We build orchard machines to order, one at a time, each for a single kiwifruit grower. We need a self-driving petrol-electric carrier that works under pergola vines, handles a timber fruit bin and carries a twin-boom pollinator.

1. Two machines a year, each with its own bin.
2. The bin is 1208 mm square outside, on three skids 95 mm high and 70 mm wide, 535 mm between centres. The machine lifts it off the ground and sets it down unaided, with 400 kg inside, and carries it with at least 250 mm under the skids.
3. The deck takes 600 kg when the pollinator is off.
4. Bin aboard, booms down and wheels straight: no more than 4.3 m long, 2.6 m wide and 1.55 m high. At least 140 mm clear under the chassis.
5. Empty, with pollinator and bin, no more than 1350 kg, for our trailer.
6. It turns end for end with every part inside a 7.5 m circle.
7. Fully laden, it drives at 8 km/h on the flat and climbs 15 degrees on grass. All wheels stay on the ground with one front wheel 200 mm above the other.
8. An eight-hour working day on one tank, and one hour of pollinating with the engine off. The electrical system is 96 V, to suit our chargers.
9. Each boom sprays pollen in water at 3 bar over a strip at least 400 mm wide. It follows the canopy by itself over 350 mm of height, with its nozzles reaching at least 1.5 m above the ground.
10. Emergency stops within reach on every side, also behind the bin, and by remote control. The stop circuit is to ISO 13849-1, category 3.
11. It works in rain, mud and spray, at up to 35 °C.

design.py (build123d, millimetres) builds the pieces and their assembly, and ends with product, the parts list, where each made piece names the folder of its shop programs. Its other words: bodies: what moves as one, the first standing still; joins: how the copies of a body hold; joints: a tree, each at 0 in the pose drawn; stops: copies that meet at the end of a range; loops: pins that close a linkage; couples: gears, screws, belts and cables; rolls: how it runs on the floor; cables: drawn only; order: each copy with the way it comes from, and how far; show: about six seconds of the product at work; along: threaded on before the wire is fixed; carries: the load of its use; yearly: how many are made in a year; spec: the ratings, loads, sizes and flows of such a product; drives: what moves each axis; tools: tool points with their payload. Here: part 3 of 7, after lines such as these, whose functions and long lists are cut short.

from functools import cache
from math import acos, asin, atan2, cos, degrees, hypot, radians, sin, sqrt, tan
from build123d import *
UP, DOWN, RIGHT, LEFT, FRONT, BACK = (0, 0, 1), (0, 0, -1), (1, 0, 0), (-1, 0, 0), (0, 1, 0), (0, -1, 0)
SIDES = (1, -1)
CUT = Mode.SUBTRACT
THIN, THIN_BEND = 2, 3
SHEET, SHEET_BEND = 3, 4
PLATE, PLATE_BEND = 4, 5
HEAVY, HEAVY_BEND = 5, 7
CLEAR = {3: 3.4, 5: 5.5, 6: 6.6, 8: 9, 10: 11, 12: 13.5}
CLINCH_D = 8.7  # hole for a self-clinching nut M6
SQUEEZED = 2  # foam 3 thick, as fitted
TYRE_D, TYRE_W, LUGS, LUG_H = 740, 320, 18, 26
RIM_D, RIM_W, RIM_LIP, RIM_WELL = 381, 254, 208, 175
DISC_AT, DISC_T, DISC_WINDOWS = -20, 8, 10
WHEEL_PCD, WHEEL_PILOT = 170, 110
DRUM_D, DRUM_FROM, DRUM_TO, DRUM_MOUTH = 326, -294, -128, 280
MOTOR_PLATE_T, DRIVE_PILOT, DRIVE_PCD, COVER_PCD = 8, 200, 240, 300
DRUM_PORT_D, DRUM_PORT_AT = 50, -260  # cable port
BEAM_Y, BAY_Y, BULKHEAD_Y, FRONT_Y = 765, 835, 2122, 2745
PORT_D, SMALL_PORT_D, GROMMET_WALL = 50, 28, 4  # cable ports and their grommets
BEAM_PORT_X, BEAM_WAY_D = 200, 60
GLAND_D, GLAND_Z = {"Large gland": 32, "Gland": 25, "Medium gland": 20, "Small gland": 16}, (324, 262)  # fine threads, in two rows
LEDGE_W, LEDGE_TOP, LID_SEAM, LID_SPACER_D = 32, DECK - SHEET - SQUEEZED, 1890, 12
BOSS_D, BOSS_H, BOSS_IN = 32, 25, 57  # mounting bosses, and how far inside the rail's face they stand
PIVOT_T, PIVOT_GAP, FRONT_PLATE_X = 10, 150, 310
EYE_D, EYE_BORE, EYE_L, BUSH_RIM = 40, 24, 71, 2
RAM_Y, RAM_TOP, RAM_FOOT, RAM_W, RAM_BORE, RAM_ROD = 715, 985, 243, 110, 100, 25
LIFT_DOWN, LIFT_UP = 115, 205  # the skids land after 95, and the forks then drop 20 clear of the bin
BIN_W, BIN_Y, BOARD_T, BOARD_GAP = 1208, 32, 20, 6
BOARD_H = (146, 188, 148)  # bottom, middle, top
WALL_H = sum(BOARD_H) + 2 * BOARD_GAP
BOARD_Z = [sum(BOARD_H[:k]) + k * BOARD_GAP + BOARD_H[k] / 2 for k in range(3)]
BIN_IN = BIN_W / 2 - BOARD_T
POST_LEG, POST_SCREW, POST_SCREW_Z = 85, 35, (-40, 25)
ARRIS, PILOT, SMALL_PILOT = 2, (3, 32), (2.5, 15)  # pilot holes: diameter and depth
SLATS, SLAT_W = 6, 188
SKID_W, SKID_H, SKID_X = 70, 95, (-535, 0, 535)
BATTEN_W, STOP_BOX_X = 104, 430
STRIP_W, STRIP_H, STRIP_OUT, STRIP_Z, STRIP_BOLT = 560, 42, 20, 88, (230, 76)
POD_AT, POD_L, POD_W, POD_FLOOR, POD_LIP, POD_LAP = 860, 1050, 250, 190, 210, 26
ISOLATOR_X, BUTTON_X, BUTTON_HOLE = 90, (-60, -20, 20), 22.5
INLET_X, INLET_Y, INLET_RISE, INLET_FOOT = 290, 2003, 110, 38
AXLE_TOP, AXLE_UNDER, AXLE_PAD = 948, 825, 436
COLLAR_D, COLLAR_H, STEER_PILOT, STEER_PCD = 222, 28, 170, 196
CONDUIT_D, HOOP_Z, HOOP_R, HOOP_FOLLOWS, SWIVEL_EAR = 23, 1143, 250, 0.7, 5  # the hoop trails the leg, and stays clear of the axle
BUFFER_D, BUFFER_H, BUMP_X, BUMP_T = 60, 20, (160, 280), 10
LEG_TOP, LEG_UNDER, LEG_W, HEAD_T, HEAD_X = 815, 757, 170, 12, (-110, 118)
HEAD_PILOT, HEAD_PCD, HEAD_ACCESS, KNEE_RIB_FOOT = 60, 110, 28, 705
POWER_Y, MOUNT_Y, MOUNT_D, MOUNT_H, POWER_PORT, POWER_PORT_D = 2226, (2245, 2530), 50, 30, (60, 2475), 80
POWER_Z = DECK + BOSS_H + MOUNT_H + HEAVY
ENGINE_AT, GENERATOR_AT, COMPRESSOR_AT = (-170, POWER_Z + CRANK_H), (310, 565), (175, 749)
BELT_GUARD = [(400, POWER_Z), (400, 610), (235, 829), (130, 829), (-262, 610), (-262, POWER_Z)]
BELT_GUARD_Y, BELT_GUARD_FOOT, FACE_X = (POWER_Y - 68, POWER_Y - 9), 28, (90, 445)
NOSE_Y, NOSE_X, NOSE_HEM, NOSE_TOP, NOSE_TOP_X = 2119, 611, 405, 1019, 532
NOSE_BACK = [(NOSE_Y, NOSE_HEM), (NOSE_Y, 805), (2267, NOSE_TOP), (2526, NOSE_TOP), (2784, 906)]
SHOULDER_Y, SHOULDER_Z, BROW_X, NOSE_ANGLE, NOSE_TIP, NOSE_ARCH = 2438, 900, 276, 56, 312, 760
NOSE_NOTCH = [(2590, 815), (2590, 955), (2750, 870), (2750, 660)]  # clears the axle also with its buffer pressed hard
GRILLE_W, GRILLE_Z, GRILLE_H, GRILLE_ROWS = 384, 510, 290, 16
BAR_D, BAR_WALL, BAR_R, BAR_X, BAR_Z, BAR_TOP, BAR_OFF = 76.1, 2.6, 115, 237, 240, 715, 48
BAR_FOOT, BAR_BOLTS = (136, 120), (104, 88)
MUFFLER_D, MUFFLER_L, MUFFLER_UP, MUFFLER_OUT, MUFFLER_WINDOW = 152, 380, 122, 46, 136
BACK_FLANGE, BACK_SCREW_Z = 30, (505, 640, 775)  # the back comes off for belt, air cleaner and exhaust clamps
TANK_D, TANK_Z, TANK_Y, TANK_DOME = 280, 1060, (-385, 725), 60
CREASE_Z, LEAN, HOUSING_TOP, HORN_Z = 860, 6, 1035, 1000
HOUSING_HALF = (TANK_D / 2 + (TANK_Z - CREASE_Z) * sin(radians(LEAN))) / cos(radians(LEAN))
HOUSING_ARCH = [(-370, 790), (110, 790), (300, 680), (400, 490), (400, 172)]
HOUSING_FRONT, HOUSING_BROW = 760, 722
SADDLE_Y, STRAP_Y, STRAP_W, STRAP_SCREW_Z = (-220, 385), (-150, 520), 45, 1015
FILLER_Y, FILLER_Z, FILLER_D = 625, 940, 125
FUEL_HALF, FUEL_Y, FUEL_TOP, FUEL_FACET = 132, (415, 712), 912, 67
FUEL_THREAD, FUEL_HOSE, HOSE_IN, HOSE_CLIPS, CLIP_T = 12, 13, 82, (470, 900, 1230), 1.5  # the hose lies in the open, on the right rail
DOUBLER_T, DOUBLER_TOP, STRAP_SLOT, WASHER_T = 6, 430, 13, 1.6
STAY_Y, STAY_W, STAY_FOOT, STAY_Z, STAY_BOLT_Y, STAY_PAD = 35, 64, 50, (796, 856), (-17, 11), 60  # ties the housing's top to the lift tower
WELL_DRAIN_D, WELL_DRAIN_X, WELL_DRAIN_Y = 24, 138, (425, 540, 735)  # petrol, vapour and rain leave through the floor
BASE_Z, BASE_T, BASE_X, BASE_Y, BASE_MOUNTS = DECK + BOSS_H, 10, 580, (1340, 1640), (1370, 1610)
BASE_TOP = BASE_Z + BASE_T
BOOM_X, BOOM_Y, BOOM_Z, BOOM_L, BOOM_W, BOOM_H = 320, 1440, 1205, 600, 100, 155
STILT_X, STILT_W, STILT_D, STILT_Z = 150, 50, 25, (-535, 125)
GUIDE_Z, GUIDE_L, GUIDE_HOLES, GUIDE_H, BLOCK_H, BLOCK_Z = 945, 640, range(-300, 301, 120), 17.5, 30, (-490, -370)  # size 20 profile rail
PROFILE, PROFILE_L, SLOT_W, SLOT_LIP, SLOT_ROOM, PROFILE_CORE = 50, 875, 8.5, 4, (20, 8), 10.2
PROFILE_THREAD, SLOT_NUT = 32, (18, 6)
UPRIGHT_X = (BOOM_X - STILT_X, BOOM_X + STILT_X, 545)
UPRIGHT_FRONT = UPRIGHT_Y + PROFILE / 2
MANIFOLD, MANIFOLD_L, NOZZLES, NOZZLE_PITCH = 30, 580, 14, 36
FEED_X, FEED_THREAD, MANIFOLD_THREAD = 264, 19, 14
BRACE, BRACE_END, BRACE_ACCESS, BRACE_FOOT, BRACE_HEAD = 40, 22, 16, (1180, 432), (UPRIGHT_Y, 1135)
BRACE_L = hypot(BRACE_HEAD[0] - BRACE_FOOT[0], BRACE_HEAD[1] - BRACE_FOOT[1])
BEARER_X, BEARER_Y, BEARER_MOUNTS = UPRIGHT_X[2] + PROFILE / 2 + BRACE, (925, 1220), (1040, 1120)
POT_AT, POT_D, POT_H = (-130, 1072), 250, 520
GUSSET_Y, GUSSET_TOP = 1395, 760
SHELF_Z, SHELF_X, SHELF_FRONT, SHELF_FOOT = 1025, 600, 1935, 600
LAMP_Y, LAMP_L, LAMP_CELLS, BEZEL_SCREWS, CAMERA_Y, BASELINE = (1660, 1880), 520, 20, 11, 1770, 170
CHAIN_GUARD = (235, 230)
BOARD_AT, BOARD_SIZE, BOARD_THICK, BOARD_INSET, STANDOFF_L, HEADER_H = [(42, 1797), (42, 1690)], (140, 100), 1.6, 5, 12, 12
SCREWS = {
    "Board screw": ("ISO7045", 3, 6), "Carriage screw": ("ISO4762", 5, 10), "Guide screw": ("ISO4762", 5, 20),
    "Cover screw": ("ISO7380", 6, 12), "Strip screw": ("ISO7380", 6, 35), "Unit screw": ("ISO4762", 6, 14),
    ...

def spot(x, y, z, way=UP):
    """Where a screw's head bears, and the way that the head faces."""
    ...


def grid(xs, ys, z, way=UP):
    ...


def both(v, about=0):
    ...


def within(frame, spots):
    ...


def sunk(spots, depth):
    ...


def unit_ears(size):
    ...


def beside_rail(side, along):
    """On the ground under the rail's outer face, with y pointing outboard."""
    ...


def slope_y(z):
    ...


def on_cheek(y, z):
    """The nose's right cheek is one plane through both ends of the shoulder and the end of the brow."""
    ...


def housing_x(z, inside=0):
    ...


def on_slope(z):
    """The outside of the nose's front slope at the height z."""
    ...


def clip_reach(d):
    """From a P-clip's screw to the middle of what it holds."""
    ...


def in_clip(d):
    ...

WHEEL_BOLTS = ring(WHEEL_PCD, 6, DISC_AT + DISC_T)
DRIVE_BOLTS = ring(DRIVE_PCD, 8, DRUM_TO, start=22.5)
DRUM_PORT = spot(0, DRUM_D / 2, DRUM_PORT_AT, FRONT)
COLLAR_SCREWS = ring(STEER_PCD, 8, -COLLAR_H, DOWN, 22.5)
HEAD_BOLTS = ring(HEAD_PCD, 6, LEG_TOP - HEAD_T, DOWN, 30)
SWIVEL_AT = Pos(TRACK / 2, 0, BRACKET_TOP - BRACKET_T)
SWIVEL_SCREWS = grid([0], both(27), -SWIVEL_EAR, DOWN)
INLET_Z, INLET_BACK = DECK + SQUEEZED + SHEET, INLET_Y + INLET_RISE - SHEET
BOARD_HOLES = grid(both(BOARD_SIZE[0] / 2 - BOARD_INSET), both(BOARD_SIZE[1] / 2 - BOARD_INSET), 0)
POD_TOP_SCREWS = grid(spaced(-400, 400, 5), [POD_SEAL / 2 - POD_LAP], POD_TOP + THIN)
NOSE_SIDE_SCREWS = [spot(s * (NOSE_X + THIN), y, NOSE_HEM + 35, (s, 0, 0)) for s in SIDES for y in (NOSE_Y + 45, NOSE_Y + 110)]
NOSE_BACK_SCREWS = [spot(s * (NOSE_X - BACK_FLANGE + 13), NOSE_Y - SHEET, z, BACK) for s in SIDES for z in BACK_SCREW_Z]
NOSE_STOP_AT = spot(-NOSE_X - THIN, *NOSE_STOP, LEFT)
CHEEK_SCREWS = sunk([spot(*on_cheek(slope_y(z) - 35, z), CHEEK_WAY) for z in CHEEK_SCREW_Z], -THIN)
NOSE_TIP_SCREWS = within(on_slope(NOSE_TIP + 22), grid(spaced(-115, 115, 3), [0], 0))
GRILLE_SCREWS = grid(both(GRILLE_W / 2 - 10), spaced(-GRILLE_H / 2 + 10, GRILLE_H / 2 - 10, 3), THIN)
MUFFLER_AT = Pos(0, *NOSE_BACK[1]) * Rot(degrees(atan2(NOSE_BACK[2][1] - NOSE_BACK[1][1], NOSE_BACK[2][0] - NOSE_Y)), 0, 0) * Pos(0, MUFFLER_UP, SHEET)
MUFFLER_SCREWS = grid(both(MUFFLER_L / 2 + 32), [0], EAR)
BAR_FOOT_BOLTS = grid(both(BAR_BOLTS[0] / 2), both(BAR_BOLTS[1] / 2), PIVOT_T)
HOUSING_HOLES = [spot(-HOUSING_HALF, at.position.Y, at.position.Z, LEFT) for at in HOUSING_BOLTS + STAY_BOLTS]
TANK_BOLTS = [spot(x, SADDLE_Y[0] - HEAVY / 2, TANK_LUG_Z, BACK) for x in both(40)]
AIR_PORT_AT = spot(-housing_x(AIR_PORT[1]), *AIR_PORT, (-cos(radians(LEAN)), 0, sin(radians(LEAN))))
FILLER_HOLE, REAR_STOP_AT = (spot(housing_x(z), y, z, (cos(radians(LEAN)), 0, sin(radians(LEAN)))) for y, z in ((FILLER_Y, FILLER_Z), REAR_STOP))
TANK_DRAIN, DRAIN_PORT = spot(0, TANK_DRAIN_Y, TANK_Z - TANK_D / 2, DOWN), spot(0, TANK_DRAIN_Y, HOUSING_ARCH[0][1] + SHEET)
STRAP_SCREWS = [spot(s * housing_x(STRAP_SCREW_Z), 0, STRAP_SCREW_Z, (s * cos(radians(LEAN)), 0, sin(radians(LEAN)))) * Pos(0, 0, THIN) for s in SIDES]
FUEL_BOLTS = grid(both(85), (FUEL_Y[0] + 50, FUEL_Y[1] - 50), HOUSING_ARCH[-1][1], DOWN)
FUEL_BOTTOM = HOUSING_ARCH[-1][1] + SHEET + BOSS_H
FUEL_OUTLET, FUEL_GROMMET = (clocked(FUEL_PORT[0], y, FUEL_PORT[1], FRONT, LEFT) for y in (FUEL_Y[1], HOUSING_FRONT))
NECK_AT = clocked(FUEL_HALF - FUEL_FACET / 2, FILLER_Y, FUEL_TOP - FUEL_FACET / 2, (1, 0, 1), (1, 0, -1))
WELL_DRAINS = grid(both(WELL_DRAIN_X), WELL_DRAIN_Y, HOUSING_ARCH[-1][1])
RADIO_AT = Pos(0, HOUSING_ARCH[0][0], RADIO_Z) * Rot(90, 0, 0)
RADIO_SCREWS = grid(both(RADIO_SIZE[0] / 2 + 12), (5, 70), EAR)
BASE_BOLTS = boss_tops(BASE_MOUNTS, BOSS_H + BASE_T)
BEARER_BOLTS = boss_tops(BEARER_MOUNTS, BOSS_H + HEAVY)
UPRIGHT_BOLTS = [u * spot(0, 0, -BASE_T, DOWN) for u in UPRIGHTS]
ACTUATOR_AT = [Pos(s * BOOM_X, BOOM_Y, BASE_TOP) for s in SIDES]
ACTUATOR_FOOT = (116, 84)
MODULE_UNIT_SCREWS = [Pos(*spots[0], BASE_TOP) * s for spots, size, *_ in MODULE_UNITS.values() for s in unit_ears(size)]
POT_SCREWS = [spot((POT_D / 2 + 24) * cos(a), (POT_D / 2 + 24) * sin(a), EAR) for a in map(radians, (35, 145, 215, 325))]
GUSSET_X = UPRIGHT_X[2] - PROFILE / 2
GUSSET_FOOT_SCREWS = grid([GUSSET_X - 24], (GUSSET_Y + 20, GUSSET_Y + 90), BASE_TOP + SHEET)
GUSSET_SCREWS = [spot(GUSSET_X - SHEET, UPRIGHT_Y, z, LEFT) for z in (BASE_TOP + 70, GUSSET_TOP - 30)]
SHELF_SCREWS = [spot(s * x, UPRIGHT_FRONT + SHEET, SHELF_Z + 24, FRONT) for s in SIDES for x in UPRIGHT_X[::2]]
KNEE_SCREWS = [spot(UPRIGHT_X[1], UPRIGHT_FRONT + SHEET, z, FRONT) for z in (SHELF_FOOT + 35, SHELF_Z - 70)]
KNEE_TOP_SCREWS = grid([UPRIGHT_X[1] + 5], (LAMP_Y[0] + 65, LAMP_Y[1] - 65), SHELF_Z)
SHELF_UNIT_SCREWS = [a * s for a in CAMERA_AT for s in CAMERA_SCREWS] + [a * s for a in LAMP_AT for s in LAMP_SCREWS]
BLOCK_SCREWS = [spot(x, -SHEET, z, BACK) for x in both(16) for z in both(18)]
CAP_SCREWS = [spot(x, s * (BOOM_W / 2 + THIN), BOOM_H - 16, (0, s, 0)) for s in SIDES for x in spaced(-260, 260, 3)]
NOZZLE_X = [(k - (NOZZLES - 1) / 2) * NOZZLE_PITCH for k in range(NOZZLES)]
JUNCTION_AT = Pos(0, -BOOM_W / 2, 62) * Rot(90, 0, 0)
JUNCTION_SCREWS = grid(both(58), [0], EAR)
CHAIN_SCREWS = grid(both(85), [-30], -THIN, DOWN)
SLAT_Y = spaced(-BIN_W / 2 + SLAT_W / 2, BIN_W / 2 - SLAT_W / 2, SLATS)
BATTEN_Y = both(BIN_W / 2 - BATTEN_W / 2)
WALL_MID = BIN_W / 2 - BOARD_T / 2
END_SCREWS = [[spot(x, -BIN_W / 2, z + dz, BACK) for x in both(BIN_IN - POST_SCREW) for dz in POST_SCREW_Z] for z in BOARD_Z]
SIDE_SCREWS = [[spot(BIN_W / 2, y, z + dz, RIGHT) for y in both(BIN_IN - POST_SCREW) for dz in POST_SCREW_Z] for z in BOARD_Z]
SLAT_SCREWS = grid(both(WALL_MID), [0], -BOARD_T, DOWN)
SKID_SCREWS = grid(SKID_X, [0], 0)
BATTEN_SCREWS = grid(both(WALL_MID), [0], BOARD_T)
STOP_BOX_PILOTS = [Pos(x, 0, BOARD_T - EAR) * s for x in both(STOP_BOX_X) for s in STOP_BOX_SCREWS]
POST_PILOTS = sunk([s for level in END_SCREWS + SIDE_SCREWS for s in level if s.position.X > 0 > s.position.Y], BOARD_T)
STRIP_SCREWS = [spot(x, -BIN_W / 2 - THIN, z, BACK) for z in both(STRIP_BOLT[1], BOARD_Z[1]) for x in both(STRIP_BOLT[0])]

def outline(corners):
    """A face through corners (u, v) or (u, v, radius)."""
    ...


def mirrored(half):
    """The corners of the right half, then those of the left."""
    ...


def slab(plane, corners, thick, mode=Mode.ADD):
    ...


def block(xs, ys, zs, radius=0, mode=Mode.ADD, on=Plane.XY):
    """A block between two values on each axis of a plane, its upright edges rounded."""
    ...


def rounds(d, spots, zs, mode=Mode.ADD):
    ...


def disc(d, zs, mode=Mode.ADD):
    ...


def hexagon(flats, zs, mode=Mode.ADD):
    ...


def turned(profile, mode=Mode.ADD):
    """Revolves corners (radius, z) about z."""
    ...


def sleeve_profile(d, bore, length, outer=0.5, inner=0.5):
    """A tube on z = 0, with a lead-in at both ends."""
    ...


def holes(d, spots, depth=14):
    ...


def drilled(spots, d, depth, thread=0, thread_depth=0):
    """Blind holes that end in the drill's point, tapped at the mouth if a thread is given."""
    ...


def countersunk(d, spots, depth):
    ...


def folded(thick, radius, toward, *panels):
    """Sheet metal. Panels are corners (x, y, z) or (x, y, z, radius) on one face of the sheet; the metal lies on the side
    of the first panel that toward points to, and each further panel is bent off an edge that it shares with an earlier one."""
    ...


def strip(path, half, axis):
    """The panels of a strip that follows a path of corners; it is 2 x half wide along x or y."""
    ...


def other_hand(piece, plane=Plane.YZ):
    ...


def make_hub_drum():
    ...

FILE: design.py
def make_guard_front():
    """Closes the belt guard between the engine and the face plate."""
    (x, z), (u, v) = BELT_GUARD[3:5]
    on_slope_of_guard = lambda at: (at, z + (v - z) * (at - x) / (u - x) + 3)
    inner, step = FACE_X[0] - 2, ENGINE_AT[0] + 40
    with BuildPart() as part:
        slab(Plane.XZ.offset(-BELT_GUARD_Y[1]), [(inner, POWER_Z + 2), on_slope_of_guard(inner), on_slope_of_guard(u), (u, v - 25), (step, v - 25, 10), (step, POWER_Z + 2)], -THIN)
    return part.part


SHOULDER_BACK = NOSE_Y + (SHOULDER_Z - NOSE_BACK[1][1]) * (NOSE_BACK[2][0] - NOSE_Y) / (NOSE_TOP - NOSE_BACK[1][1])


def up_the_back(along):
    """A point (y, z) on the nose's back slope, so far above its knee."""
    knee, crown = Vector(NOSE_BACK[1]), Vector(NOSE_BACK[2])
    return tuple(knee + (crown - knee).normalized() * along)[:2]


BACK_SEAM = MUFFLER_UP - MUFFLER_WINDOW / 2


def make_nose_back():
    x, (hem, knee), clear = NOSE_X - 0.5, NOSE_BACK[:2], (NOSE_Y, INLET_Z + INLET_RISE)
    wall = mirrored([(INLET_X + 6, *clear, 6), (INLET_X + 6, *hem, 3), (x, *hem, 3), (x, *knee)])
    with BuildPart() as part:
        folded(SHEET, SHEET_BEND, BACK, wall, mirrored([(x, *knee), (x, *up_the_back(BACK_SEAM - 1))]))
        holes(CLEAR[6], NOSE_BACK_SCREWS)
    return part.part


def make_nose_spine():
    crown, ridge, brow = NOSE_BACK[2:]
    notch, tongue = NOSE_TIP + 66, BAR_X - BAR_D / 2 - 8
    top = mirrored([(NOSE_TOP_X, *crown), (NOSE_TOP_X, SHOULDER_Y, NOSE_TOP), on_cheek(*ridge)])
    window = [(MUFFLER_L / 2 + 12, *up_the_back(BACK_SEAM + MUFFLER_WINDOW), 10), (MUFFLER_L / 2 + 12, *up_the_back(BACK_SEAM), 3)]
    back_slope = mirrored([*window, (NOSE_X, *up_the_back(BACK_SEAM)), (NOSE_X, SHOULDER_BACK, SHOULDER_Z), (NOSE_TOP_X, *crown)])
    front_slope = mirrored([on_cheek(*brow), on_cheek(slope_y(notch), notch), (tongue, slope_y(notch), notch, 6), (tongue, slope_y(NOSE_TIP), NOSE_TIP, 12)])
    with BuildPart() as part:
        folded(SHEET, SHEET_BEND, UP, top, back_slope, mirrored([on_cheek(*ridge), on_cheek(*brow)]), front_slope)
        block(both(GRILLE_W / 2 - 22), both(GRILLE_H / 2 - 22), both(10), 10, CUT, Plane(on_slope(GRILLE_Z)))
        holes(CLINCH_D, within(on_slope(GRILLE_Z), GRILLE_SCREWS) + within(MUFFLER_AT, MUFFLER_SCREWS))
        holes(CLEAR[6], NOSE_TIP_SCREWS)
    return part.part


def make_right_nose_side():
    x, y, (low, high) = NOSE_X, NOSE_Y + THIN, (BACK_SCREW_Z[0] - 20, BACK_SCREW_Z[-1] + 20)
    flange = [(x, y, low), (x, y, high), (x - BACK_FLANGE, y, high, 5), (x - BACK_FLANGE, y, low, 5)]
    side = [(x, y, NOSE_HEM), (x, y, NOSE_BACK[1][1] + THIN * (SHOULDER_Z - NOSE_BACK[1][1]) / (SHOULDER_BACK - NOSE_Y)), (x, SHOULDER_BACK, SHOULDER_Z), (x, SHOULDER_Y, SHOULDER_Z), (x, SHOULDER_Y, NOSE_ARCH),
            (x, 2385, NOSE_ARCH, 60), (x, 2262, NOSE_HEM, 25)]
    shoulder = [(x, SHOULDER_BACK, SHOULDER_Z), (x, SHOULDER_Y, SHOULDER_Z), (NOSE_TOP_X, SHOULDER_Y, NOSE_TOP), (NOSE_TOP_X, *NOSE_BACK[2])]
    with BuildPart() as part:
        folded(THIN, THIN_BEND, RIGHT, side, shoulder, flange)
        holes(CLEAR[6], NOSE_SIDE_SCREWS[:2])
        holes(CLINCH_D, NOSE_BACK_SCREWS, 6)
    return part.part


def make_left_nose_side():
    with BuildPart() as part:
        add(other_hand(make_right_nose_side()))
        holes(BUTTON_HOLE, [NOSE_STOP_AT])
    return part.part


def make_right_nose_cheek():
    shoulder, tip = on_cheek(SHOULDER_Y, SHOULDER_Z), on_cheek(slope_y(NOSE_TIP), NOSE_TIP)
    notch = [on_cheek(*c) for c in NOSE_NOTCH]
    cheek = [shoulder, on_cheek(SHOULDER_Y, NOSE_TOP), on_cheek(*NOSE_BACK[3]), on_cheek(*NOSE_BACK[4]), tip, notch[3], (*notch[2], 25), (*notch[1], 25), notch[0]]
    apron = [shoulder, notch[0], (*notch[0][:2], NOSE_ARCH, 15), (*shoulder[:2], NOSE_ARCH)]
    lip = [tip, notch[3], (*notch[3][:2], notch[3][2] - 45, 5), (*tip[:2], tip[2] - 45, 5)]
    with BuildPart() as part:
        folded(THIN, THIN_BEND, RIGHT, cheek, apron, lip)
        holes(CLINCH_D, CHEEK_SCREWS)  # mounting points, blanked by their screws
    return part.part


def make_left_nose_cheek():
    return other_hand(make_right_nose_cheek())


def make_grille():
    with BuildPart() as part:
        with BuildSketch():
            RectangleRounded(GRILLE_W, GRILLE_H, 8)
            with GridLocations(112, 15, 3, GRILLE_ROWS):
                SlotOverall(106, 9, mode=CUT)
        extrude(amount=THIN)
        holes(CLEAR[6], GRILLE_SCREWS)
    return part.part


BAR_START = FRONT_Y + 2 * PIVOT_T
BAR_TIP, BAR_BROW = (slope_y(z) + BAR_OFF / sin(radians(NOSE_ANGLE)) for z in (BAR_Z, BAR_TOP))
BAR_CORNERS = mirrored([(BAR_X, BAR_START, BAR_Z), (BAR_X, BAR_TIP, BAR_Z), (BAR_X, BAR_BROW, BAR_TOP)])


def make_bull_bar():
    with BuildPart() as part:
        with BuildLine():
            FilletPolyline(*BAR_CORNERS, radius=BAR_R)
        with BuildSketch(Plane((BAR_X, BAR_START, BAR_Z), z_dir=FRONT)):
            Circle(BAR_D / 2)
            Circle(BAR_D / 2 - BAR_WALL, mode=CUT)
        sweep()
    return part.part


def make_bar_foot():
    with BuildPart() as part:
        block(both(BAR_FOOT[0] / 2), both(BAR_FOOT[1] / 2), (0, PIVOT_T), 14)
        holes(CLEAR[10], BAR_FOOT_BOLTS + [Pos()])
    return part.part


# ---------------------------------------------------------------- tank housing, about the air tank's centre plane

def housing_side():
    rear, low = HOUSING_ARCH[0][0], HOUSING_ARCH[-1][1]
    x = HOUSING_HALF
    lower = [*((x, y, z) for y, z in HOUSING_ARCH), (x, HOUSING_FRONT, low), (x, HOUSING_FRONT, CREASE_Z), (x, rear, CREASE_Z)]
    upper = [(x, rear, CREASE_Z), (x, HOUSING_FRONT, CREASE_Z), (housing_x(HOUSING_TOP), HOUSING_BROW, HOUSING_TOP, 10), (housing_x(HOUSING_TOP), rear, HOUSING_TOP, 10)]
    with BuildPart() as part:
        folded(SHEET, SHEET_BEND, LEFT, lower, upper)
        holes(CLINCH_D, [Pos(0, y, 0) * STRAP_SCREWS[0] for y in STRAP_Y])
    return part.part


def make_outer_housing_side():
    with BuildPart() as part:
        add(housing_side())
        holes(FILLER_D, [FILLER_HOLE])
        holes(BUTTON_HOLE, [REAR_STOP_AT])
    return part.part


def make_inner_housing_side():
    with BuildPart() as part:
        add(other_hand(housing_side()))
        holes(PORT_D, [AIR_PORT_AT])
        holes(CLEAR[8], HOUSING_HOLES)
    return part.part


HOUSING_IN = SHEET + 0.2


def make_housing_arch():
    y, z = HOUSING_ARCH[0]
    wall = mirrored([(housing_x(h, HOUSING_IN), y, h) for h in (z, CREASE_Z, HORN_Z)])
    with BuildPart() as part:
        folded(SHEET, SHEET_BEND, UP, *strip(HOUSING_ARCH, HOUSING_HALF - HOUSING_IN, "x"), wall)
        holes(TANK_D + 4, [spot(0, y, TANK_Z, BACK)], 6)
        holes(CLINCH_D, within(RADIO_AT, RADIO_SCREWS), 10)
        holes(SMALL_PORT_D, [DRAIN_PORT])
        holes(22, [RADIO_AT * Pos(0, 30, 0), *(Pos(0, y - SADDLE_Y[0], 0) * at for at in TANK_BOLTS)], 10)  # ways for the radio's lead and a socket wrench
    return part.part


def make_housing_front():
    (y, z), lean = HOUSING_ARCH[-1], (HOUSING_FRONT - HOUSING_BROW) / (HOUSING_TOP - CREASE_Z)
    brow = lambda h: HOUSING_FRONT - lean * (h - CREASE_Z)
    top = mirrored([(housing_x(h, HOUSING_IN), brow(h), h) for h in (CREASE_Z, HORN_Z)])
    with BuildPart() as part:
        folded(SHEET, SHEET_BEND, UP, *strip([(y + SHEET, z), (HOUSING_FRONT, z), (HOUSING_FRONT, CREASE_Z)], HOUSING_HALF - HOUSING_IN, "x"), top)
        holes(TANK_D + 4, [spot(0, brow(TANK_Z), TANK_Z, (0, 1, lean))], 6)
        holes(CLEAR[8], FUEL_BOLTS)
        holes(WELL_DRAIN_D, WELL_DRAINS)
        holes(SMALL_PORT_D, [FUEL_GROMMET])
    return part.part


def make_housing_doubler():
    (rear, low), x = HOUSING_ARCH[-1], SHEET - HOUSING_HALF
    with BuildPart() as part:
        block((rear + SHEET, HOUSING_FRONT - SHEET), (low + SHEET, DOUBLER_TOP), (x, x + DOUBLER_T), 6, on=Plane.YZ)
        holes(CLEAR[8], HOUSING_HOLES)
    return part.part


def make_stay_pad():
    x = SHEET - HOUSING_HALF
    with BuildPart() as part:
        block(both(STAY_PAD, sum(STAY_BOLT_Y) / 2), (HOUSING_ARCH[0][1] + SHEET, STAY_Z[1]), (x, x + DOUBLER_T), 4, on=Plane.YZ)
        holes(CLEAR[8], HOUSING_HOLES)
    return part.part


def make_housing_foot():
    with BuildPart() as part:
        turned(sleeve_profile(BOSS_D, CLEAR[8], BOSS_H))
    return part.part


def make_tank_saddle():
    with BuildPart() as part:
        with BuildSketch(Plane.XZ):
            add(outline(mirrored([(housing_x(z, HOUSING_IN), z) for z in (CREASE_Z + 5, HORN_Z - 10)])))
            with Locations((0, TANK_Z)):
                Circle(TANK_D / 2, mode=CUT)
        extrude(amount=HEAVY / 2, both=True)
        holes(CLEAR[8], within(Pos(0, -SADDLE_Y[0], 0), TANK_BOLTS))
    return part.part


def make_tank_strap():
    r, tail = TANK_D / 2, 76
    at = lambda s, radius, down: (s * (radius * cos(radians(LEAN)) + down * sin(radians(LEAN))), TANK_Z + radius * sin(radians(LEAN)) - down * cos(radians(LEAN)))
    with BuildPart() as part:
        with BuildSketch(Plane.XZ):
            with BuildLine():
                for radius in (r, r + THIN):
                    ThreePointArc(at(-1, radius, 0), (0, TANK_Z + radius), at(1, radius, 0))
                for s in SIDES:
                    Polyline(at(s, r, 0), at(s, r, tail), at(s, r + THIN, tail), at(s, r + THIN, 0))
            make_face()
        extrude(amount=STRAP_W / 2, both=True)
        with BuildSketch(*[Plane(at.position, FRONT, Plane(at).z_dir) for at in STRAP_SCREWS]):  # the strap is pulled down before its screws are tightened
            SlotOverall(STRAP_SLOT, CLEAR[6], rotation=90)
        extrude(amount=2 * THIN, both=True, mode=CUT)
    return part.part


FUEL_SECTION = [(-FUEL_HALF, FUEL_BOTTOM), (FUEL_HALF, FUEL_BOTTOM), (FUEL_HALF, FUEL_TOP - FUEL_FACET), (FUEL_HALF - FUEL_FACET, FUEL_TOP), (-FUEL_HALF, FUEL_TOP)]


def make_fuel_tank_wrap():
    mid, half = sum(FUEL_Y) / 2, (FUEL_Y[1] - FUEL_Y[0]) / 2 - SHEET
    path = [(SHEET - FUEL_HALF, FUEL_BOTTOM), *FUEL_SECTION[1:4], (SHEET - FUEL_HALF, FUEL_TOP)]
    with BuildPart() as part:
        folded(SHEET, SHEET_BEND, UP, *([(x, y + mid, z) for x, y, z in p] for p in strip(path, half, "y")))
        holes(42, [NECK_AT], 6)
    return part.part


def make_fuel_tank_back():
    x, (rear, front) = SHEET - FUEL_HALF, (FUEL_Y[0] + SHEET, FUEL_Y[1] - SHEET)
    with BuildPart() as part:
        block((rear, front), (FUEL_BOTTOM, FUEL_TOP), (x - SHEET, x), on=Plane.YZ)
    return part.part


def make_fuel_tank_end():
    with BuildPart() as part:
        slab(Plane.XZ, [(x, z, SHEET_BEND + SHEET if x > 0 else 0) for x, z in FUEL_SECTION], SHEET)
    return part.part


def make_fuel_tank_front():
    with BuildPart() as part:
        add(make_fuel_tank_end())
        holes(CLEAR[FUEL_THREAD], [Pos(0, -FUEL_Y[1], 0) * FUEL_OUTLET])
    return part.part


def make_tank_foot():
    with BuildPart() as part:
        turned(sleeve_profile(BOSS_D, 8, BOSS_H))
    return part.part


def make_outlet_boss():
    with BuildPart() as part:
        turned(sleeve_profile(BOSS_D, FUEL_THREAD, BOSS_H))
    return part.part


# ---------------------------------------------------------------- bin, about the middle of its floor's top

def board(xs, ys, zs):
    """Planed timber along x, its long edges broken."""
    block(ys, zs, xs, ARRIS, on=Plane.YZ)


def make_end_board(level):
    with BuildPart() as part:
        board(both(BIN_W / 2), (-BIN_W / 2, -BIN_IN), both(BOARD_H[level] / 2, BOARD_Z[level]))
        countersunk(5, END_SCREWS[level], BOARD_T)
        if level == 1:
            holes(CLEAR[6], STRIP_SCREWS, 30)
    return part.part


def make_side_board(level):
    with BuildPart() as part:
        block((BIN_IN, BIN_W / 2), both(BOARD_H[level] / 2, BOARD_Z[level]), both(BIN_IN), ARRIS, on=Plane.XZ)
        countersunk(5, SIDE_SCREWS[level], BOARD_T)
        if level == 0:
            drilled(grid([WALL_MID], SLAT_Y, 0, DOWN), *PILOT)
        if level == 2:
            drilled(grid([WALL_MID], BATTEN_Y, WALL_H), *PILOT)
    return part.part


def make_bottom_end_board():
    return make_end_board(0)


def make_green_end_board():
    return make_end_board(1)

def make_top_end_board():
    return make_end_board(2)


def make_bottom_side_board():
    return make_side_board(0)


def make_middle_side_board():
    return make_side_board(1)


def make_top_side_board():
    return make_side_board(2)


POST_SECTION = [(BIN_IN, -BIN_IN), (BIN_IN, POST_LEG - BIN_IN), (BIN_IN - 8, POST_LEG - BIN_IN), (BIN_IN - POST_LEG, 8 - BIN_IN), (BIN_IN - POST_LEG, -BIN_IN)]


def make_bin_post():
    with BuildPart() as part:
        slab(Plane.XY, POST_SECTION, WALL_H)
        drilled(POST_PILOTS, *PILOT)
    return part.part


def make_floor_slat():
    with BuildPart() as part:
        board(both(BIN_W / 2), both(SLAT_W / 2), (-BOARD_T, 0))
        countersunk(5, SLAT_SCREWS + SKID_SCREWS, BOARD_T)
    return part.part


def make_skid():
    with BuildPart() as part:
        block(both(SKID_W / 2), (-SKID_H, 0), both(BIN_W / 2), ARRIS, on=Plane.XZ)
        drilled(grid([0], SLAT_Y, 0), *PILOT)
    return part.part


def make_batten():
    with BuildPart() as part:
        board(both(BIN_W / 2), both(BATTEN_W / 2), (0, BOARD_T))
        countersunk(5, BATTEN_SCREWS, BOARD_T)
    return part.part


def make_stop_batten():
    with BuildPart() as part:
        add(make_batten())
        drilled(STOP_BOX_PILOTS, *SMALL_PILOT)
    return part.part


def channel(wide, deep, wall):
    """The corners (across, depth) of an aluminium channel with its back on 0."""
    return mirrored([(wide / 2, 0, 0.5), (wide / 2, -deep, 0.5), (wide / 2 - wall, -deep, 0.5), (wide / 2 - wall, -wall, 0.5)])


STRIP_SECTION, STILT_SECTION = [(v, u, r) for u, v, r in channel(STRIP_H, STRIP_OUT, THIN)], channel(STILT_W, STILT_D, SHEET)


def make_card_strip():
    with BuildPart() as part:
        slab(Plane.YZ.offset(-STRIP_W / 2), STRIP_SECTION, STRIP_W)
        holes(CLEAR[6], [spot(x, 0, STRIP_BOLT[1] - STRIP_Z, BACK) for x in both(STRIP_BOLT[0])])
    return part.part


# ---------------------------------------------------------------- pollinator

def make_module_base():
    with BuildPart() as part:
        block(both(BASE_X), BASE_Y, (BASE_Z, BASE_TOP), 20)
        holes(CLEAR[10], BASE_BOLTS)
        holes(CLEAR[12], UPRIGHT_BOLTS)
        tapped_holes = [a * s for a in ACTUATOR_AT for s in unit_ears(ACTUATOR_FOOT)] + MODULE_UNIT_SCREWS
        holes(6, tapped_holes + on_both_sides(GUSSET_FOOT_SCREWS), 20)
        holes(12, on_both_sides([beside_rail(1, POD_AT) * POD_TOP_SCREWS[3]]), 40)  # a key reaches the pod covers' screws
    return part.part


def on_both_sides(spots):
    flip = lambda v: (-v.X, v.Y, v.Z)
    return [*spots, *(spot(*flip(s.position), flip(Plane(s).z_dir)) for s in spots)]


def make_pot_bearer():
    x, z, (rear, front) = BEARER_X, BASE_Z + HEAVY, BEARER_Y
    ears = [[(u, BRACE_FOOT[0] - 45, z), (u, front - 10, z), (u, front - 10, BRACE_FOOT[1] + 22, 12), (u, BRACE_FOOT[0] - 45, BRACE_FOOT[1] + 22, 12)] for u in both(x)]
    lips = [[(-x + 110, y, z), (x - 110, y, z), (x - 110, y, z + 32, 6), (-x + 110, y, z + 32, 6)] for y in BEARER_Y]
    with BuildPart() as part:
        folded(HEAVY, HEAVY_BEND, DOWN, mirrored([(x, rear, z), (x, front, z)]), *lips, *ears)
        holes(CLEAR[10], BEARER_BOLTS, 8)
        holes(CLINCH_D, within(Pos(*POT_AT, z), POT_SCREWS))
        holes(CLEAR[8], [spot(u, *BRACE_FOOT, RIGHT) for u in both(x)])
    return part.part


def profile_section():
    """The corners of the 50 x 50 slot profile."""
    r, (wide, deep) = PROFILE / 2, SLOT_ROOM
    slot = [(SLOT_W / 2, r, 0.5), (SLOT_W / 2, r - SLOT_LIP, 0.5), (wide / 2, r - SLOT_LIP, 0.5), (wide / 2, r - SLOT_LIP - deep + 1.5, 0.5), (wide / 2 - 3, r - SLOT_LIP - deep - 1.5, 0.5)]
    side = [(r, r, 3), *mirrored(slot)]
    return [(u * c - v * s, u * s + v * c, k) for c, s in ((1, 0), (0, 1), (-1, 0), (0, -1)) for u, v, k in side]


PROFILE_VOIDS = [[(a * u, b * v, 1) for u, v in ((12, 12), (22.5, 12), (22.5, 22.5), (12, 22.5))] for a in SIDES for b in SIDES]


def make_upright():
    with BuildPart() as part:
        with BuildSketch():
            add(outline(profile_section()))
            add([outline(void) for void in PROFILE_VOIDS], mode=CUT)
            Circle(PROFILE_CORE / 2, mode=CUT)
        extrude(amount=PROFILE_L)
        holes(12, [Pos()], PROFILE_THREAD)
    return part.part


def make_nut_strip():
    with BuildPart() as part:
        block(both(SLOT_NUT[0] / 2), (0, SLOT_NUT[1]), both(GUIDE_L / 2))
        holes(5, [spot(0, 0, z, BACK) for z in GUIDE_HOLES])
    return part.part


def make_brace():
    with BuildPart() as part:
        block(both(BRACE / 2), both(BRACE / 2), both(BRACE_L / 2 + BRACE_END), 4)
        block(both(BRACE / 2 - SHEET), both(BRACE / 2 - SHEET), both(BRACE_L), 1, CUT)
        for s in SIDES:
            holes(CLEAR[8], [spot(s * BRACE / 2, 0, s * BRACE_L / 2, RIGHT)], 5)
            holes(BRACE_ACCESS, [spot(-s * BRACE / 2, 0, s * BRACE_L / 2, RIGHT)], 5)  # the screw's head passes through
    return part.part


def make_right_gusset():
    x, z, front = GUSSET_X, BASE_TOP, UPRIGHT_FRONT - 4
    web = [(x, GUSSET_Y, z), (x, front, z), (x, front, GUSSET_TOP, 6), (x, GUSSET_Y + 35, GUSSET_TOP, 6), (x, GUSSET_Y, 580)]
    with BuildPart() as part:
        folded(SHEET, SHEET_BEND, LEFT, web, [(x, GUSSET_Y, z), (x, GUSSET_Y + 110, z), (x - 38, GUSSET_Y + 110, z, 6), (x - 38, GUSSET_Y, z, 6)])
        holes(CLEAR[6], GUSSET_FOOT_SCREWS, 5)
        holes(CLEAR[8], GUSSET_SCREWS, 5)
    return part.part


def make_left_gusset():
    return other_hand(make_right_gusset())


def make_light_shelf():
    y = UPRIGHT_FRONT + SHEET
    with BuildPart() as part:
        folded(SHEET, SHEET_BEND, BACK, *strip([(y, SHELF_Z + 40), (y, SHELF_Z), (SHELF_FRONT, SHELF_Z), (SHELF_FRONT, SHELF_Z + 25)], SHELF_X, "x"))
        holes(CLEAR[8], SHELF_SCREWS, 5)
        holes(CLEAR[6], on_both_sides(KNEE_TOP_SCREWS))
        holes(CLINCH_D, SHELF_UNIT_SCREWS)
        holes(PORT_D, [Pos(0, CAMERA_Y, SHELF_Z)])
    return part.part


def make_right_shelf_knee():
    x, y, z, front = UPRIGHT_X[1] + PROFILE / 2 + 5, UPRIGHT_FRONT, SHELF_Z - SHEET, LAMP_Y[1]
    web = [(x, y, SHELF_FOOT), (x, y + 65, SHELF_FOOT, 8), (x, front, z - 30), (x, front, z), (x, y, z)]
    back = [(x, y, SHELF_FOOT), (x, y, z - 30), (x - 50, y, z - 30, 6), (x - 50, y, SHELF_FOOT, 6)]
    top = [(x, y + 30, z), (x, front, z), (x - 42, front, z, 6), (x - 42, y + 30, z, 6)]
    with BuildPart() as part:
        folded(SHEET, SHEET_BEND, LEFT, web, back, top)
        slab(Plane.YZ.offset(x), [(y + 55, SHELF_FOOT + 70, 10), (front - 70, z - 70, 14), (y + 55, z - 70, 14)], -SHEET, CUT)
        holes(CLEAR[8], KNEE_SCREWS, 5)
        holes(CLINCH_D, KNEE_TOP_SCREWS, 8)
    return part.part


def make_left_shelf_knee():
    return other_hand(make_right_shelf_knee())


def make_boom_face():
    x, top = BOOM_L / 2, BOOM_H - THIN - THIN_BEND - 1
    with BuildPart() as part:
        with BuildSketch(Plane.XZ):
            add(outline(mirrored([(130, 0, 40), (x - 22, 62, 25), (x, 95, 25), (x, top)])))
            with Locations([(u, 48) for u in both(88)]):
                SlotOverall(44, 14, rotation=90, mode=CUT)
        extrude(amount=SHEET / 2, both=True)
        holes(CLINCH_D, within(Pos(0, BOOM_W / 2, 0), CAP_SCREWS[3:] + within(JUNCTION_AT, JUNCTION_SCREWS)))
        holes(20, [Pos(0, BOOM_W / 2, 0) * JUNCTION_AT])  # for the valves' leads
    return part.part


def make_boom_floor():
    y = BOOM_W / 2 - SHEET
    with BuildPart() as part:
        folded(SHEET, SHEET_BEND, FRONT, *strip([(-y, 24), (-y, 0), (y, 0), (y, 24)], STILT_X - STILT_W / 2 - 12, "x"))
        holes(CLEAR[10], [Pos()])
        holes(CLINCH_D, CHAIN_SCREWS, 6)
    return part.part


def make_boom_stilt():
    with BuildPart() as part:
        slab(Plane.XY.offset(STILT_Z[0]), STILT_SECTION, STILT_Z[1] - STILT_Z[0])
        holes(CLEAR[5], [Pos(0, 0, z) * s for z in BLOCK_Z for s in BLOCK_SCREWS], 4)
    return part.part


def make_boom_cap():
    y, z = BOOM_W / 2, BOOM_H - THIN
    with BuildPart() as part:
        folded(THIN, THIN_BEND, BACK, *strip([(-y, z - 24), (-y, z), (y, z), (y, z - 24)], BOOM_L / 2, "x"))
        holes(CLEAR[6], CAP_SCREWS, 4)
        holes(CLEAR[8], grid(NOZZLE_X, [0], z))
    return part.part


MANIFOLD_ENDS = [spot(s * MANIFOLD_L / 2, 0, -MANIFOLD / 2, (s, 0, 0)) for s in SIDES]
MANIFOLD_FEED = spot(-FEED_X, 0, -MANIFOLD, DOWN)


def make_manifold():
    with BuildPart() as part:
        with BuildSketch(Plane.YZ):
            with Locations((0, -MANIFOLD / 2)):
                RectangleRounded(MANIFOLD, MANIFOLD, 1)
                Circle(PROFILE_CORE / 2, mode=CUT)
        extrude(amount=MANIFOLD_L / 2, both=True)
        holes(12, MANIFOLD_ENDS, MANIFOLD_THREAD)
        drilled([MANIFOLD_FEED], PROFILE_CORE, FEED_THREAD + 2.6, 12, FEED_THREAD)
        holes(8, grid(NOZZLE_X, [0], 0), MANIFOLD)  # one thread keeps the nozzle above and its valve below in line
    return part.part


def make_chain_guard():
    w, h = CHAIN_GUARD
    y = -BOOM_W / 2
    with BuildPart() as part:
        folded(THIN, THIN_BEND, DOWN, mirrored([(w / 2 - 18, y + 31, 0, 5), (w / 2 - 18, y, 0)]),
               mirrored([(w / 2 - 18, y, 0), (w / 2, y, -35, 10), (w / 2, y, -h, 15)]))
        holes(CLEAR[6], CHAIN_SCREWS, 4)
    return part.part


def make_relay_board():
    with BuildPart() as part:
        block(both(BOARD_SIZE[0] / 2), both(BOARD_SIZE[1] / 2), (0, BOARD_THICK))
        holes(3.2, BOARD_HOLES)
    return part.part


# ---------------------------------------------------------------- standard parts

# Head diameter or flats, head height, and socket of each standard screw
HEADS = {("ISO7045", 3): (5.6, 2.4, 0), ("ISO4762", 5): (8.5, 5, 4), ("ISO4762", 6): (10, 6, 5), ("ISO4762", 8): (13, 8, 6), ("ISO7380", 6): (10.5, 3.3, 4),
         ("ISO4017", 8): (13, 5.3, 0), ("ISO4017", 10): (16, 6.4, 0), ("ISO4017", 12): (18, 7.5, 0)}


def make_screw(name):
    kind, d, length = SCREWS[name]
    with BuildPart() as part:
        if kind == "WOOD":
            turned([(0, 0), (d, 0), (d / 2, -d / 2), (d / 2, 1.2 * d - length), (0.2, -length), (0, -length)])
            block(both(0.5 * d), both(0.4), (-1.5, 0), mode=CUT)
        else:
            across, high, socket = HEADS[kind, d]
            disc(d, (-length, 0))
            if kind == "ISO4017":
                hexagon(across, (0, high))
            elif kind == "ISO4762":
                disc(across, (0, high))
            else:
                turned([(0, 0), (across / 2, 0), (across / 2, high / 4), (across / 4, high), (0, high)])
            if socket:
                hexagon(socket, (0.45 * high, high), CUT)
    return part.part


def make_lock_nut():
    with BuildPart() as part:
        hexagon(10, (0, 5.2))
        disc(9.4, (5.2, 7))
        Hole(3)
    return part.part


def make_brace_nut():
    with BuildPart() as part:
        hexagon(13, (0, 6.8))
        Hole(4)
    return part.part


def make_clinch_nut():
    with BuildPart() as part:
        disc(11, (0, 4))
        disc(CLINCH_D, (-0.9, 0))
        Hole(3)
    return part.part


def make_stud():
    with BuildPart() as part:
        disc(6, (0, 18))
    return part.part


def make_lid_spacer():
    with BuildPart() as part:
        disc(LID_SPACER_D, (0, SQUEEZED))
        Hole(3.2)
    return part.part


def make_lidar_screw():
    with BuildPart() as part:
        disc(6.35, (-15.9, 0))
        disc(9.5, (0, 6.35))
        hexagon(4.76, (3, 6.35), CUT)
    return part.part


def make_washer(d=12, bore=6.4):
    with BuildPart() as part:
        disc(d, (0, WASHER_T))
        Hole(bore / 2)
    return part.part


def make_m8_lock_nut():
    with BuildPart() as part:
        hexagon(13, (0, 6.8))
        turned([(0, 6.8), (6.1, 6.8), (5.2, 9.2), (0, 9.2)])
        Hole(4)
    return part.part


def make_standoff():
    with BuildPart() as part:
        disc(4.2, (0, STANDOFF_L))
        Hole(1.5)
    return part.part


def make_slot_nut():
    with BuildPart() as part:
        block(both(SLOT_NUT[0] / 2), both(SLOT_NUT[0] / 2), (-SLOT_NUT[1], 0))
        Hole(4)
    return part.part


def make_bush(bore, d, length, tight):
    """A flanged plain bush, s7 outside for an H7 bore; its flange stands on z = 0."""
    with BuildPart() as part:
        turned([(bore / 2, BUSH_RIM), (d / 2 + 4, BUSH_RIM), (d / 2 + 4, 0), ((d + tight) / 2, 0), ((d + tight) / 2, 1 - length), (d / 2 - 0.5, -length), (bore / 2, -length)])
    return part.part


def make_grommet(port=PORT_D, thick=SHEET, lip=2.5):
    # The membrane, pierced to grip and seal each cable, is left out
    r, bore = port / 2, port / 2 - GROMMET_WALL
    with BuildPart() as part:
        turned([(bore, 2.5), (r + 2.5, 2.5), (r + 2.5, 0), (r, 0), (r, -thick), (r + lip, -thick), (r + lip - 1.5, -thick - 2.5), (bore, -thick - 2.5)])
    return part.part


def make_small_grommet():
    return make_grommet(SMALL_PORT_D)


def make_beam_grommet():
    return make_grommet(BEAM_WAY_D)


def make_engine_grommet():
    return make_grommet(POWER_PORT_D, HEAVY)


def make_fuel_grommet():
    return make_grommet(SMALL_PORT_D, HEAVY, 1.2)


def make_leg_grommet():
    return make_grommet(thick=PLATE)


def make_drum_grommet():
    """The same grommet, bent to the drum."""
    with BuildPart() as part:
        disc(DRUM_D + 5, (DRUM_FROM, DRUM_TO))
        Hole(DRUM_D / 2 - SHEET - 2.5)
        add(make_hub_drum(), mode=CUT)
        rounds(DRUM_PORT_D + 5, [DRUM_PORT], both(14), Mode.INTERSECT)
        holes(DRUM_PORT_D - 2 * GROMMET_WALL, [DRUM_PORT])
    return part.part


def make_gland(name):
    d = GLAND_D[name]
    r = d / 2 + 2
    with BuildPart() as part:
        disc(d, (-9, 0))
        hexagon(d + 5, (0, 6))
        turned([(0, 6), (r, 6), (r, 22), (r - 3, 28), (0, 28)])
        Hole(d / 2 - 3)
    return part.part


def make_clip(d):
    """A rubber-lined P-clip for a hose or conduit."""
    middle = [in_clip(d) * Rot(90, 0, 0)]
    with BuildPart() as part:
        block((-7, clip_reach(d)), both(7.5), (0, CLIP_T))
        rounds(d + 2 * CLIP_T - 0.2, middle, both(7.5))
        holes(d, middle)
        holes(CLEAR[6], [Pos()])
    return part.part


SWIVEL_H = 17


def make_conduit_swivel():
    with BuildPart() as part:
        block(both(15), both(36), (-SWIVEL_EAR, 0), 6)
        disc(30, (-SWIVEL_H, 0))
        disc(13, (-7.5, 0), CUT)  # room for the lidar's screw
        disc(20.2, (3 - SWIVEL_H, 8 - SWIVEL_H), CUT)
        disc(12.1, (-SWIVEL_H, 3 - SWIVEL_H), CUT)
        holes(CLEAR[6], SWIVEL_SCREWS)
    return part.part


def make_swivel_eye():
    middle = [spot(0, 0, HOOP_Z - SWIVEL_AT.position.Z, RIGHT)]
    with BuildPart() as part:
        rounds(CONDUIT_D + 9, middle, both(8))
        disc(12, (-SWIVEL_H - 4, 4 - SWIVEL_H))
        disc(20, (3.05 - SWIVEL_H, 7.95 - SWIVEL_H))
        holes(CONDUIT_D + 1, middle)
    return part.part


def make_buffer():
    with BuildPart() as part:
        disc(BUFFER_D, (0, BUFFER_H))
        disc(10, (-16, 0))
    return part.part


def make_engine_mount():
    with BuildPart() as part:
        disc(MOUNT_D, (0, MOUNT_H))
        disc(10, (-16, 0))
        holes(10, [Pos(0, 0, MOUNT_H)], 17)
    return part.part


# ---------------------------------------------------------------- wheels and gearmotors

def make_tyre():
    r, w, bead, flange = TYRE_D / 2, TYRE_W / 2, RIM_D / 2, RIM_W / 2
    section = lambda half: [*half, *((c[0], -c[1], *c[2:]) for c in reversed(half) if c[1])]
    lug = [(-72, -10), (-42, -14), (42, 92), (66, w + 5), (32, w + 5), (14, 104)]
    with BuildPart() as part:
        for k in range(2 * LUGS):
            with BuildSketch(Plane(Rot(0, 0, 180 * k / LUGS) * Plane.YZ.offset(r - 100).location)):
                add(outline([(u, v * (-1) ** k) for u, v in lug]))
        extrude(amount=110)
        turned(section([(r - 88, w - 24), (r - 88, w), (r - 12, w - 5), (r, 75)]), Mode.INTERSECT)
        turned(section([(bead, flange), (RIM_LIP + 1, flange), (r - 112, w, 70), (r - LUG_H - 10, w - 14, 36), (r - LUG_H, 60)]))
        turned(section([(bead - 1, flange - 16), (RIM_LIP + 4, flange - 14), (r - 112, w - 14), (r - LUG_H - 30, w - 30), (r - LUG_H - 12, 60)]), CUT)
    return part.part


def make_rim():
    bead, w, t = RIM_D / 2, RIM_W / 2, SHEET
    outer = [(RIM_LIP, w + 7), (RIM_LIP, w), (bead, w), (bead, w - 32), (RIM_WELL, w - 50)]
    inner = [(RIM_WELL - t, w - 49), (bead - t, w - 31), (bead - t, w + t), (RIM_LIP - t, w + t), (RIM_LIP - t, w + 7)]
    flip = lambda half: [(u, -v) for u, v in reversed(half)]
    with BuildPart() as part:
        turned([*outer, *flip(outer), *flip(inner), *inner])
        with BuildSketch(Plane.XY.offset(DISC_AT)):
            Circle(RIM_WELL - 1)
            Circle(WHEEL_PILOT / 2, mode=CUT)
            with PolarLocations(0, DISC_WINDOWS):
                add(outline([(106, 0, 5), (158, -30, 5), (158, 30, 5)]), mode=CUT)
        extrude(amount=DISC_T)
        holes(CLEAR[12], WHEEL_BOLTS)
    return part.part


GEAR_FACE = DRUM_TO - MOTOR_PLATE_T  # the drive's flange bears here
DRIVE_MOTOR, STEER_MOTOR = (GEAR_FACE - 112, GEAR_FACE - 27), (37, 147)
ROTOR_SHAFT, ROTOR_PLAY = 30, 0.1
STEER_FACE = LEG_TOP - AXLE_TOP  # the steering output bears on the leg here


def motor_case(d, zs, fins):
    """A finned disc motor, with the room of its rotor."""
    with BuildSketch(Plane.XY.offset(zs[0] + 10)) as ribs:
        with PolarLocations(d / 2 - 9, fins, 180 / fins):
            Rectangle(16, 6)
    disc(d - 26, zs)
    extrude(ribs.sketch, amount=zs[1] - zs[0] - 20)
    disc(d - 70, both(14, sum(zs) / 2), CUT)
    disc(ROTOR_SHAFT + ROTOR_PLAY, zs, CUT)


def rotor(d, zs, shaft):
    disc(d - 72, both(13.5, sum(zs) / 2))
    disc(ROTOR_SHAFT, shaft)


def make_drive_gearbox():
    r = DRIVE_PILOT / 2 - 0.05
    with BuildPart() as part:
        turned([(45.05, DISC_AT - 22), (70, DISC_AT - 22), (80, DISC_AT - 65), (r - 2, DISC_AT - 75), (r, DISC_AT - 77), (r, GEAR_FACE), (135, GEAR_FACE), (135, GEAR_FACE - 17), (105, GEAR_FACE - 17),
                (105, DRIVE_MOTOR[1]), (16, DRIVE_MOTOR[1]), (16, GEAR_FACE - 10), (80, GEAR_FACE - 10), (80, DISC_AT - 84.5), (45.05, DISC_AT - 84.5)])
        holes(10, sunk(DRIVE_BOLTS, MOTOR_PLATE_T), 17)
    return part.part


def make_drive_hub():
    """Output flange, shaft and planet carrier."""
    with BuildPart() as part:
        turned([(0, 15), (WHEEL_PILOT / 2 - 8, 15), (WHEEL_PILOT / 2 - 0.05, 8), (WHEEL_PILOT / 2 - 0.05, DISC_AT), (98, DISC_AT), (98, DISC_AT - 20), (55, DISC_AT - 20), (55, DISC_AT - 21.5), (45, DISC_AT - 21.5),
                (45, DISC_AT - 85), (79, DISC_AT - 85), (79, GEAR_FACE - 9), (15.5, GEAR_FACE - 9), (15.5, GEAR_FACE + 20), (0, GEAR_FACE + 20)])
        holes(12, sunk(WHEEL_BOLTS, DISC_T), 20)
    return part.part


def make_drive_motor():
    with BuildPart() as part:
        motor_case(260, DRIVE_MOTOR, 24)
        block(both(38), (74, 106), (DRIVE_MOTOR[0] - 34, DRIVE_MOTOR[0]), 5)  # terminal box
    return part.part


def make_drive_rotor():
    with BuildPart() as part:
        rotor(260, DRIVE_MOTOR, (DRIVE_MOTOR[0] - 36, GEAR_FACE + 19))
    return part.part


def make_park_brake():
    with BuildPart() as part:
        turned([(r, z + DRIVE_MOTOR[0] - 28) for r, z in sleeve_profile(140, ROTOR_SHAFT + 1, 28, 3)])
    return part.part


def make_drive_encoder():
    with BuildPart() as part:
        disc(58, (DRIVE_MOTOR[0] - 42, DRIVE_MOTOR[0] - 28))
        disc(ROTOR_SHAFT + 1, (DRIVE_MOTOR[0] - 37, DRIVE_MOTOR[0] - 28), CUT)
    return part.part


def make_steering_gearbox():
    r = STEER_PILOT / 2 - 0.05
    with BuildPart() as part:
        turned([(40.05, STEER_FACE + 16), (78, STEER_FACE + 16), (80, -COLLAR_H - 8), (r, -COLLAR_H), (r, 0), (COLLAR_D / 2, 0), (COLLAR_D / 2, 14), (100, 14), (100, STEER_MOTOR[0]),
                (16, STEER_MOTOR[0]), (16, 10), (70, 10), (70, -50.5), (40.05, -50.5)])
        holes(8, sunk(COLLAR_SCREWS, COLLAR_H), 14)
    return part.part


def make_steering_output():
    with BuildPart() as part:
        turned([(0, STEER_FACE - 10), (HEAD_PILOT / 2 - 1, STEER_FACE - 10), (HEAD_PILOT / 2 - 0.05, STEER_FACE - 9), (HEAD_PILOT / 2 - 0.05, STEER_FACE), (75, STEER_FACE), (75, STEER_FACE + 15.5),
                (40, STEER_FACE + 15.5), (40, -50), (69, -50), (69, 9), (15.5, 9), (15.5, -20), (0, -20)])
        holes(10, within(Pos(0, 0, -AXLE_TOP), sunk(HEAD_BOLTS, HEAD_T)), 15.5)
    return part.part


def make_steering_motor():
    with BuildPart() as part:
        motor_case(235, STEER_MOTOR, 24)
        with BuildSketch(Plane.XY.offset(STEER_MOTOR[1])):  # ribs of the end shield
            with PolarLocations(87, 24, 7.5):
                Rectangle(30, 5)
        extrude(amount=6)
        block((-148, -100), both(34), both(30, sum(STEER_MOTOR) / 2), 6)  # terminal box
    return part.part


def make_steering_rotor():
    with BuildPart() as part:
        rotor(235, STEER_MOTOR, (-19, STEER_MOTOR[1] + 14))
    return part.part


def make_steering_encoder():
    z = STEER_MOTOR[1]
    with BuildPart() as part:
        turned([(15.5, z), (70, z), (66, z + 16), (42, z + 18), (42, z + 27), (0, z + 27), (0, z + 15), (15.5, z + 15)])
    return part.part


# ---------------------------------------------------------------- cylinders and guides

RAM_L, PISTON_H, ROD_L = RAM_TOP - RAM_FOOT, 40, 508
RAM_ROOM = (RAM_L - ROD_L - PISTON_H - LIFT_DOWN, RAM_L - ROD_L + LIFT_UP)  # the bore, down from the top pin
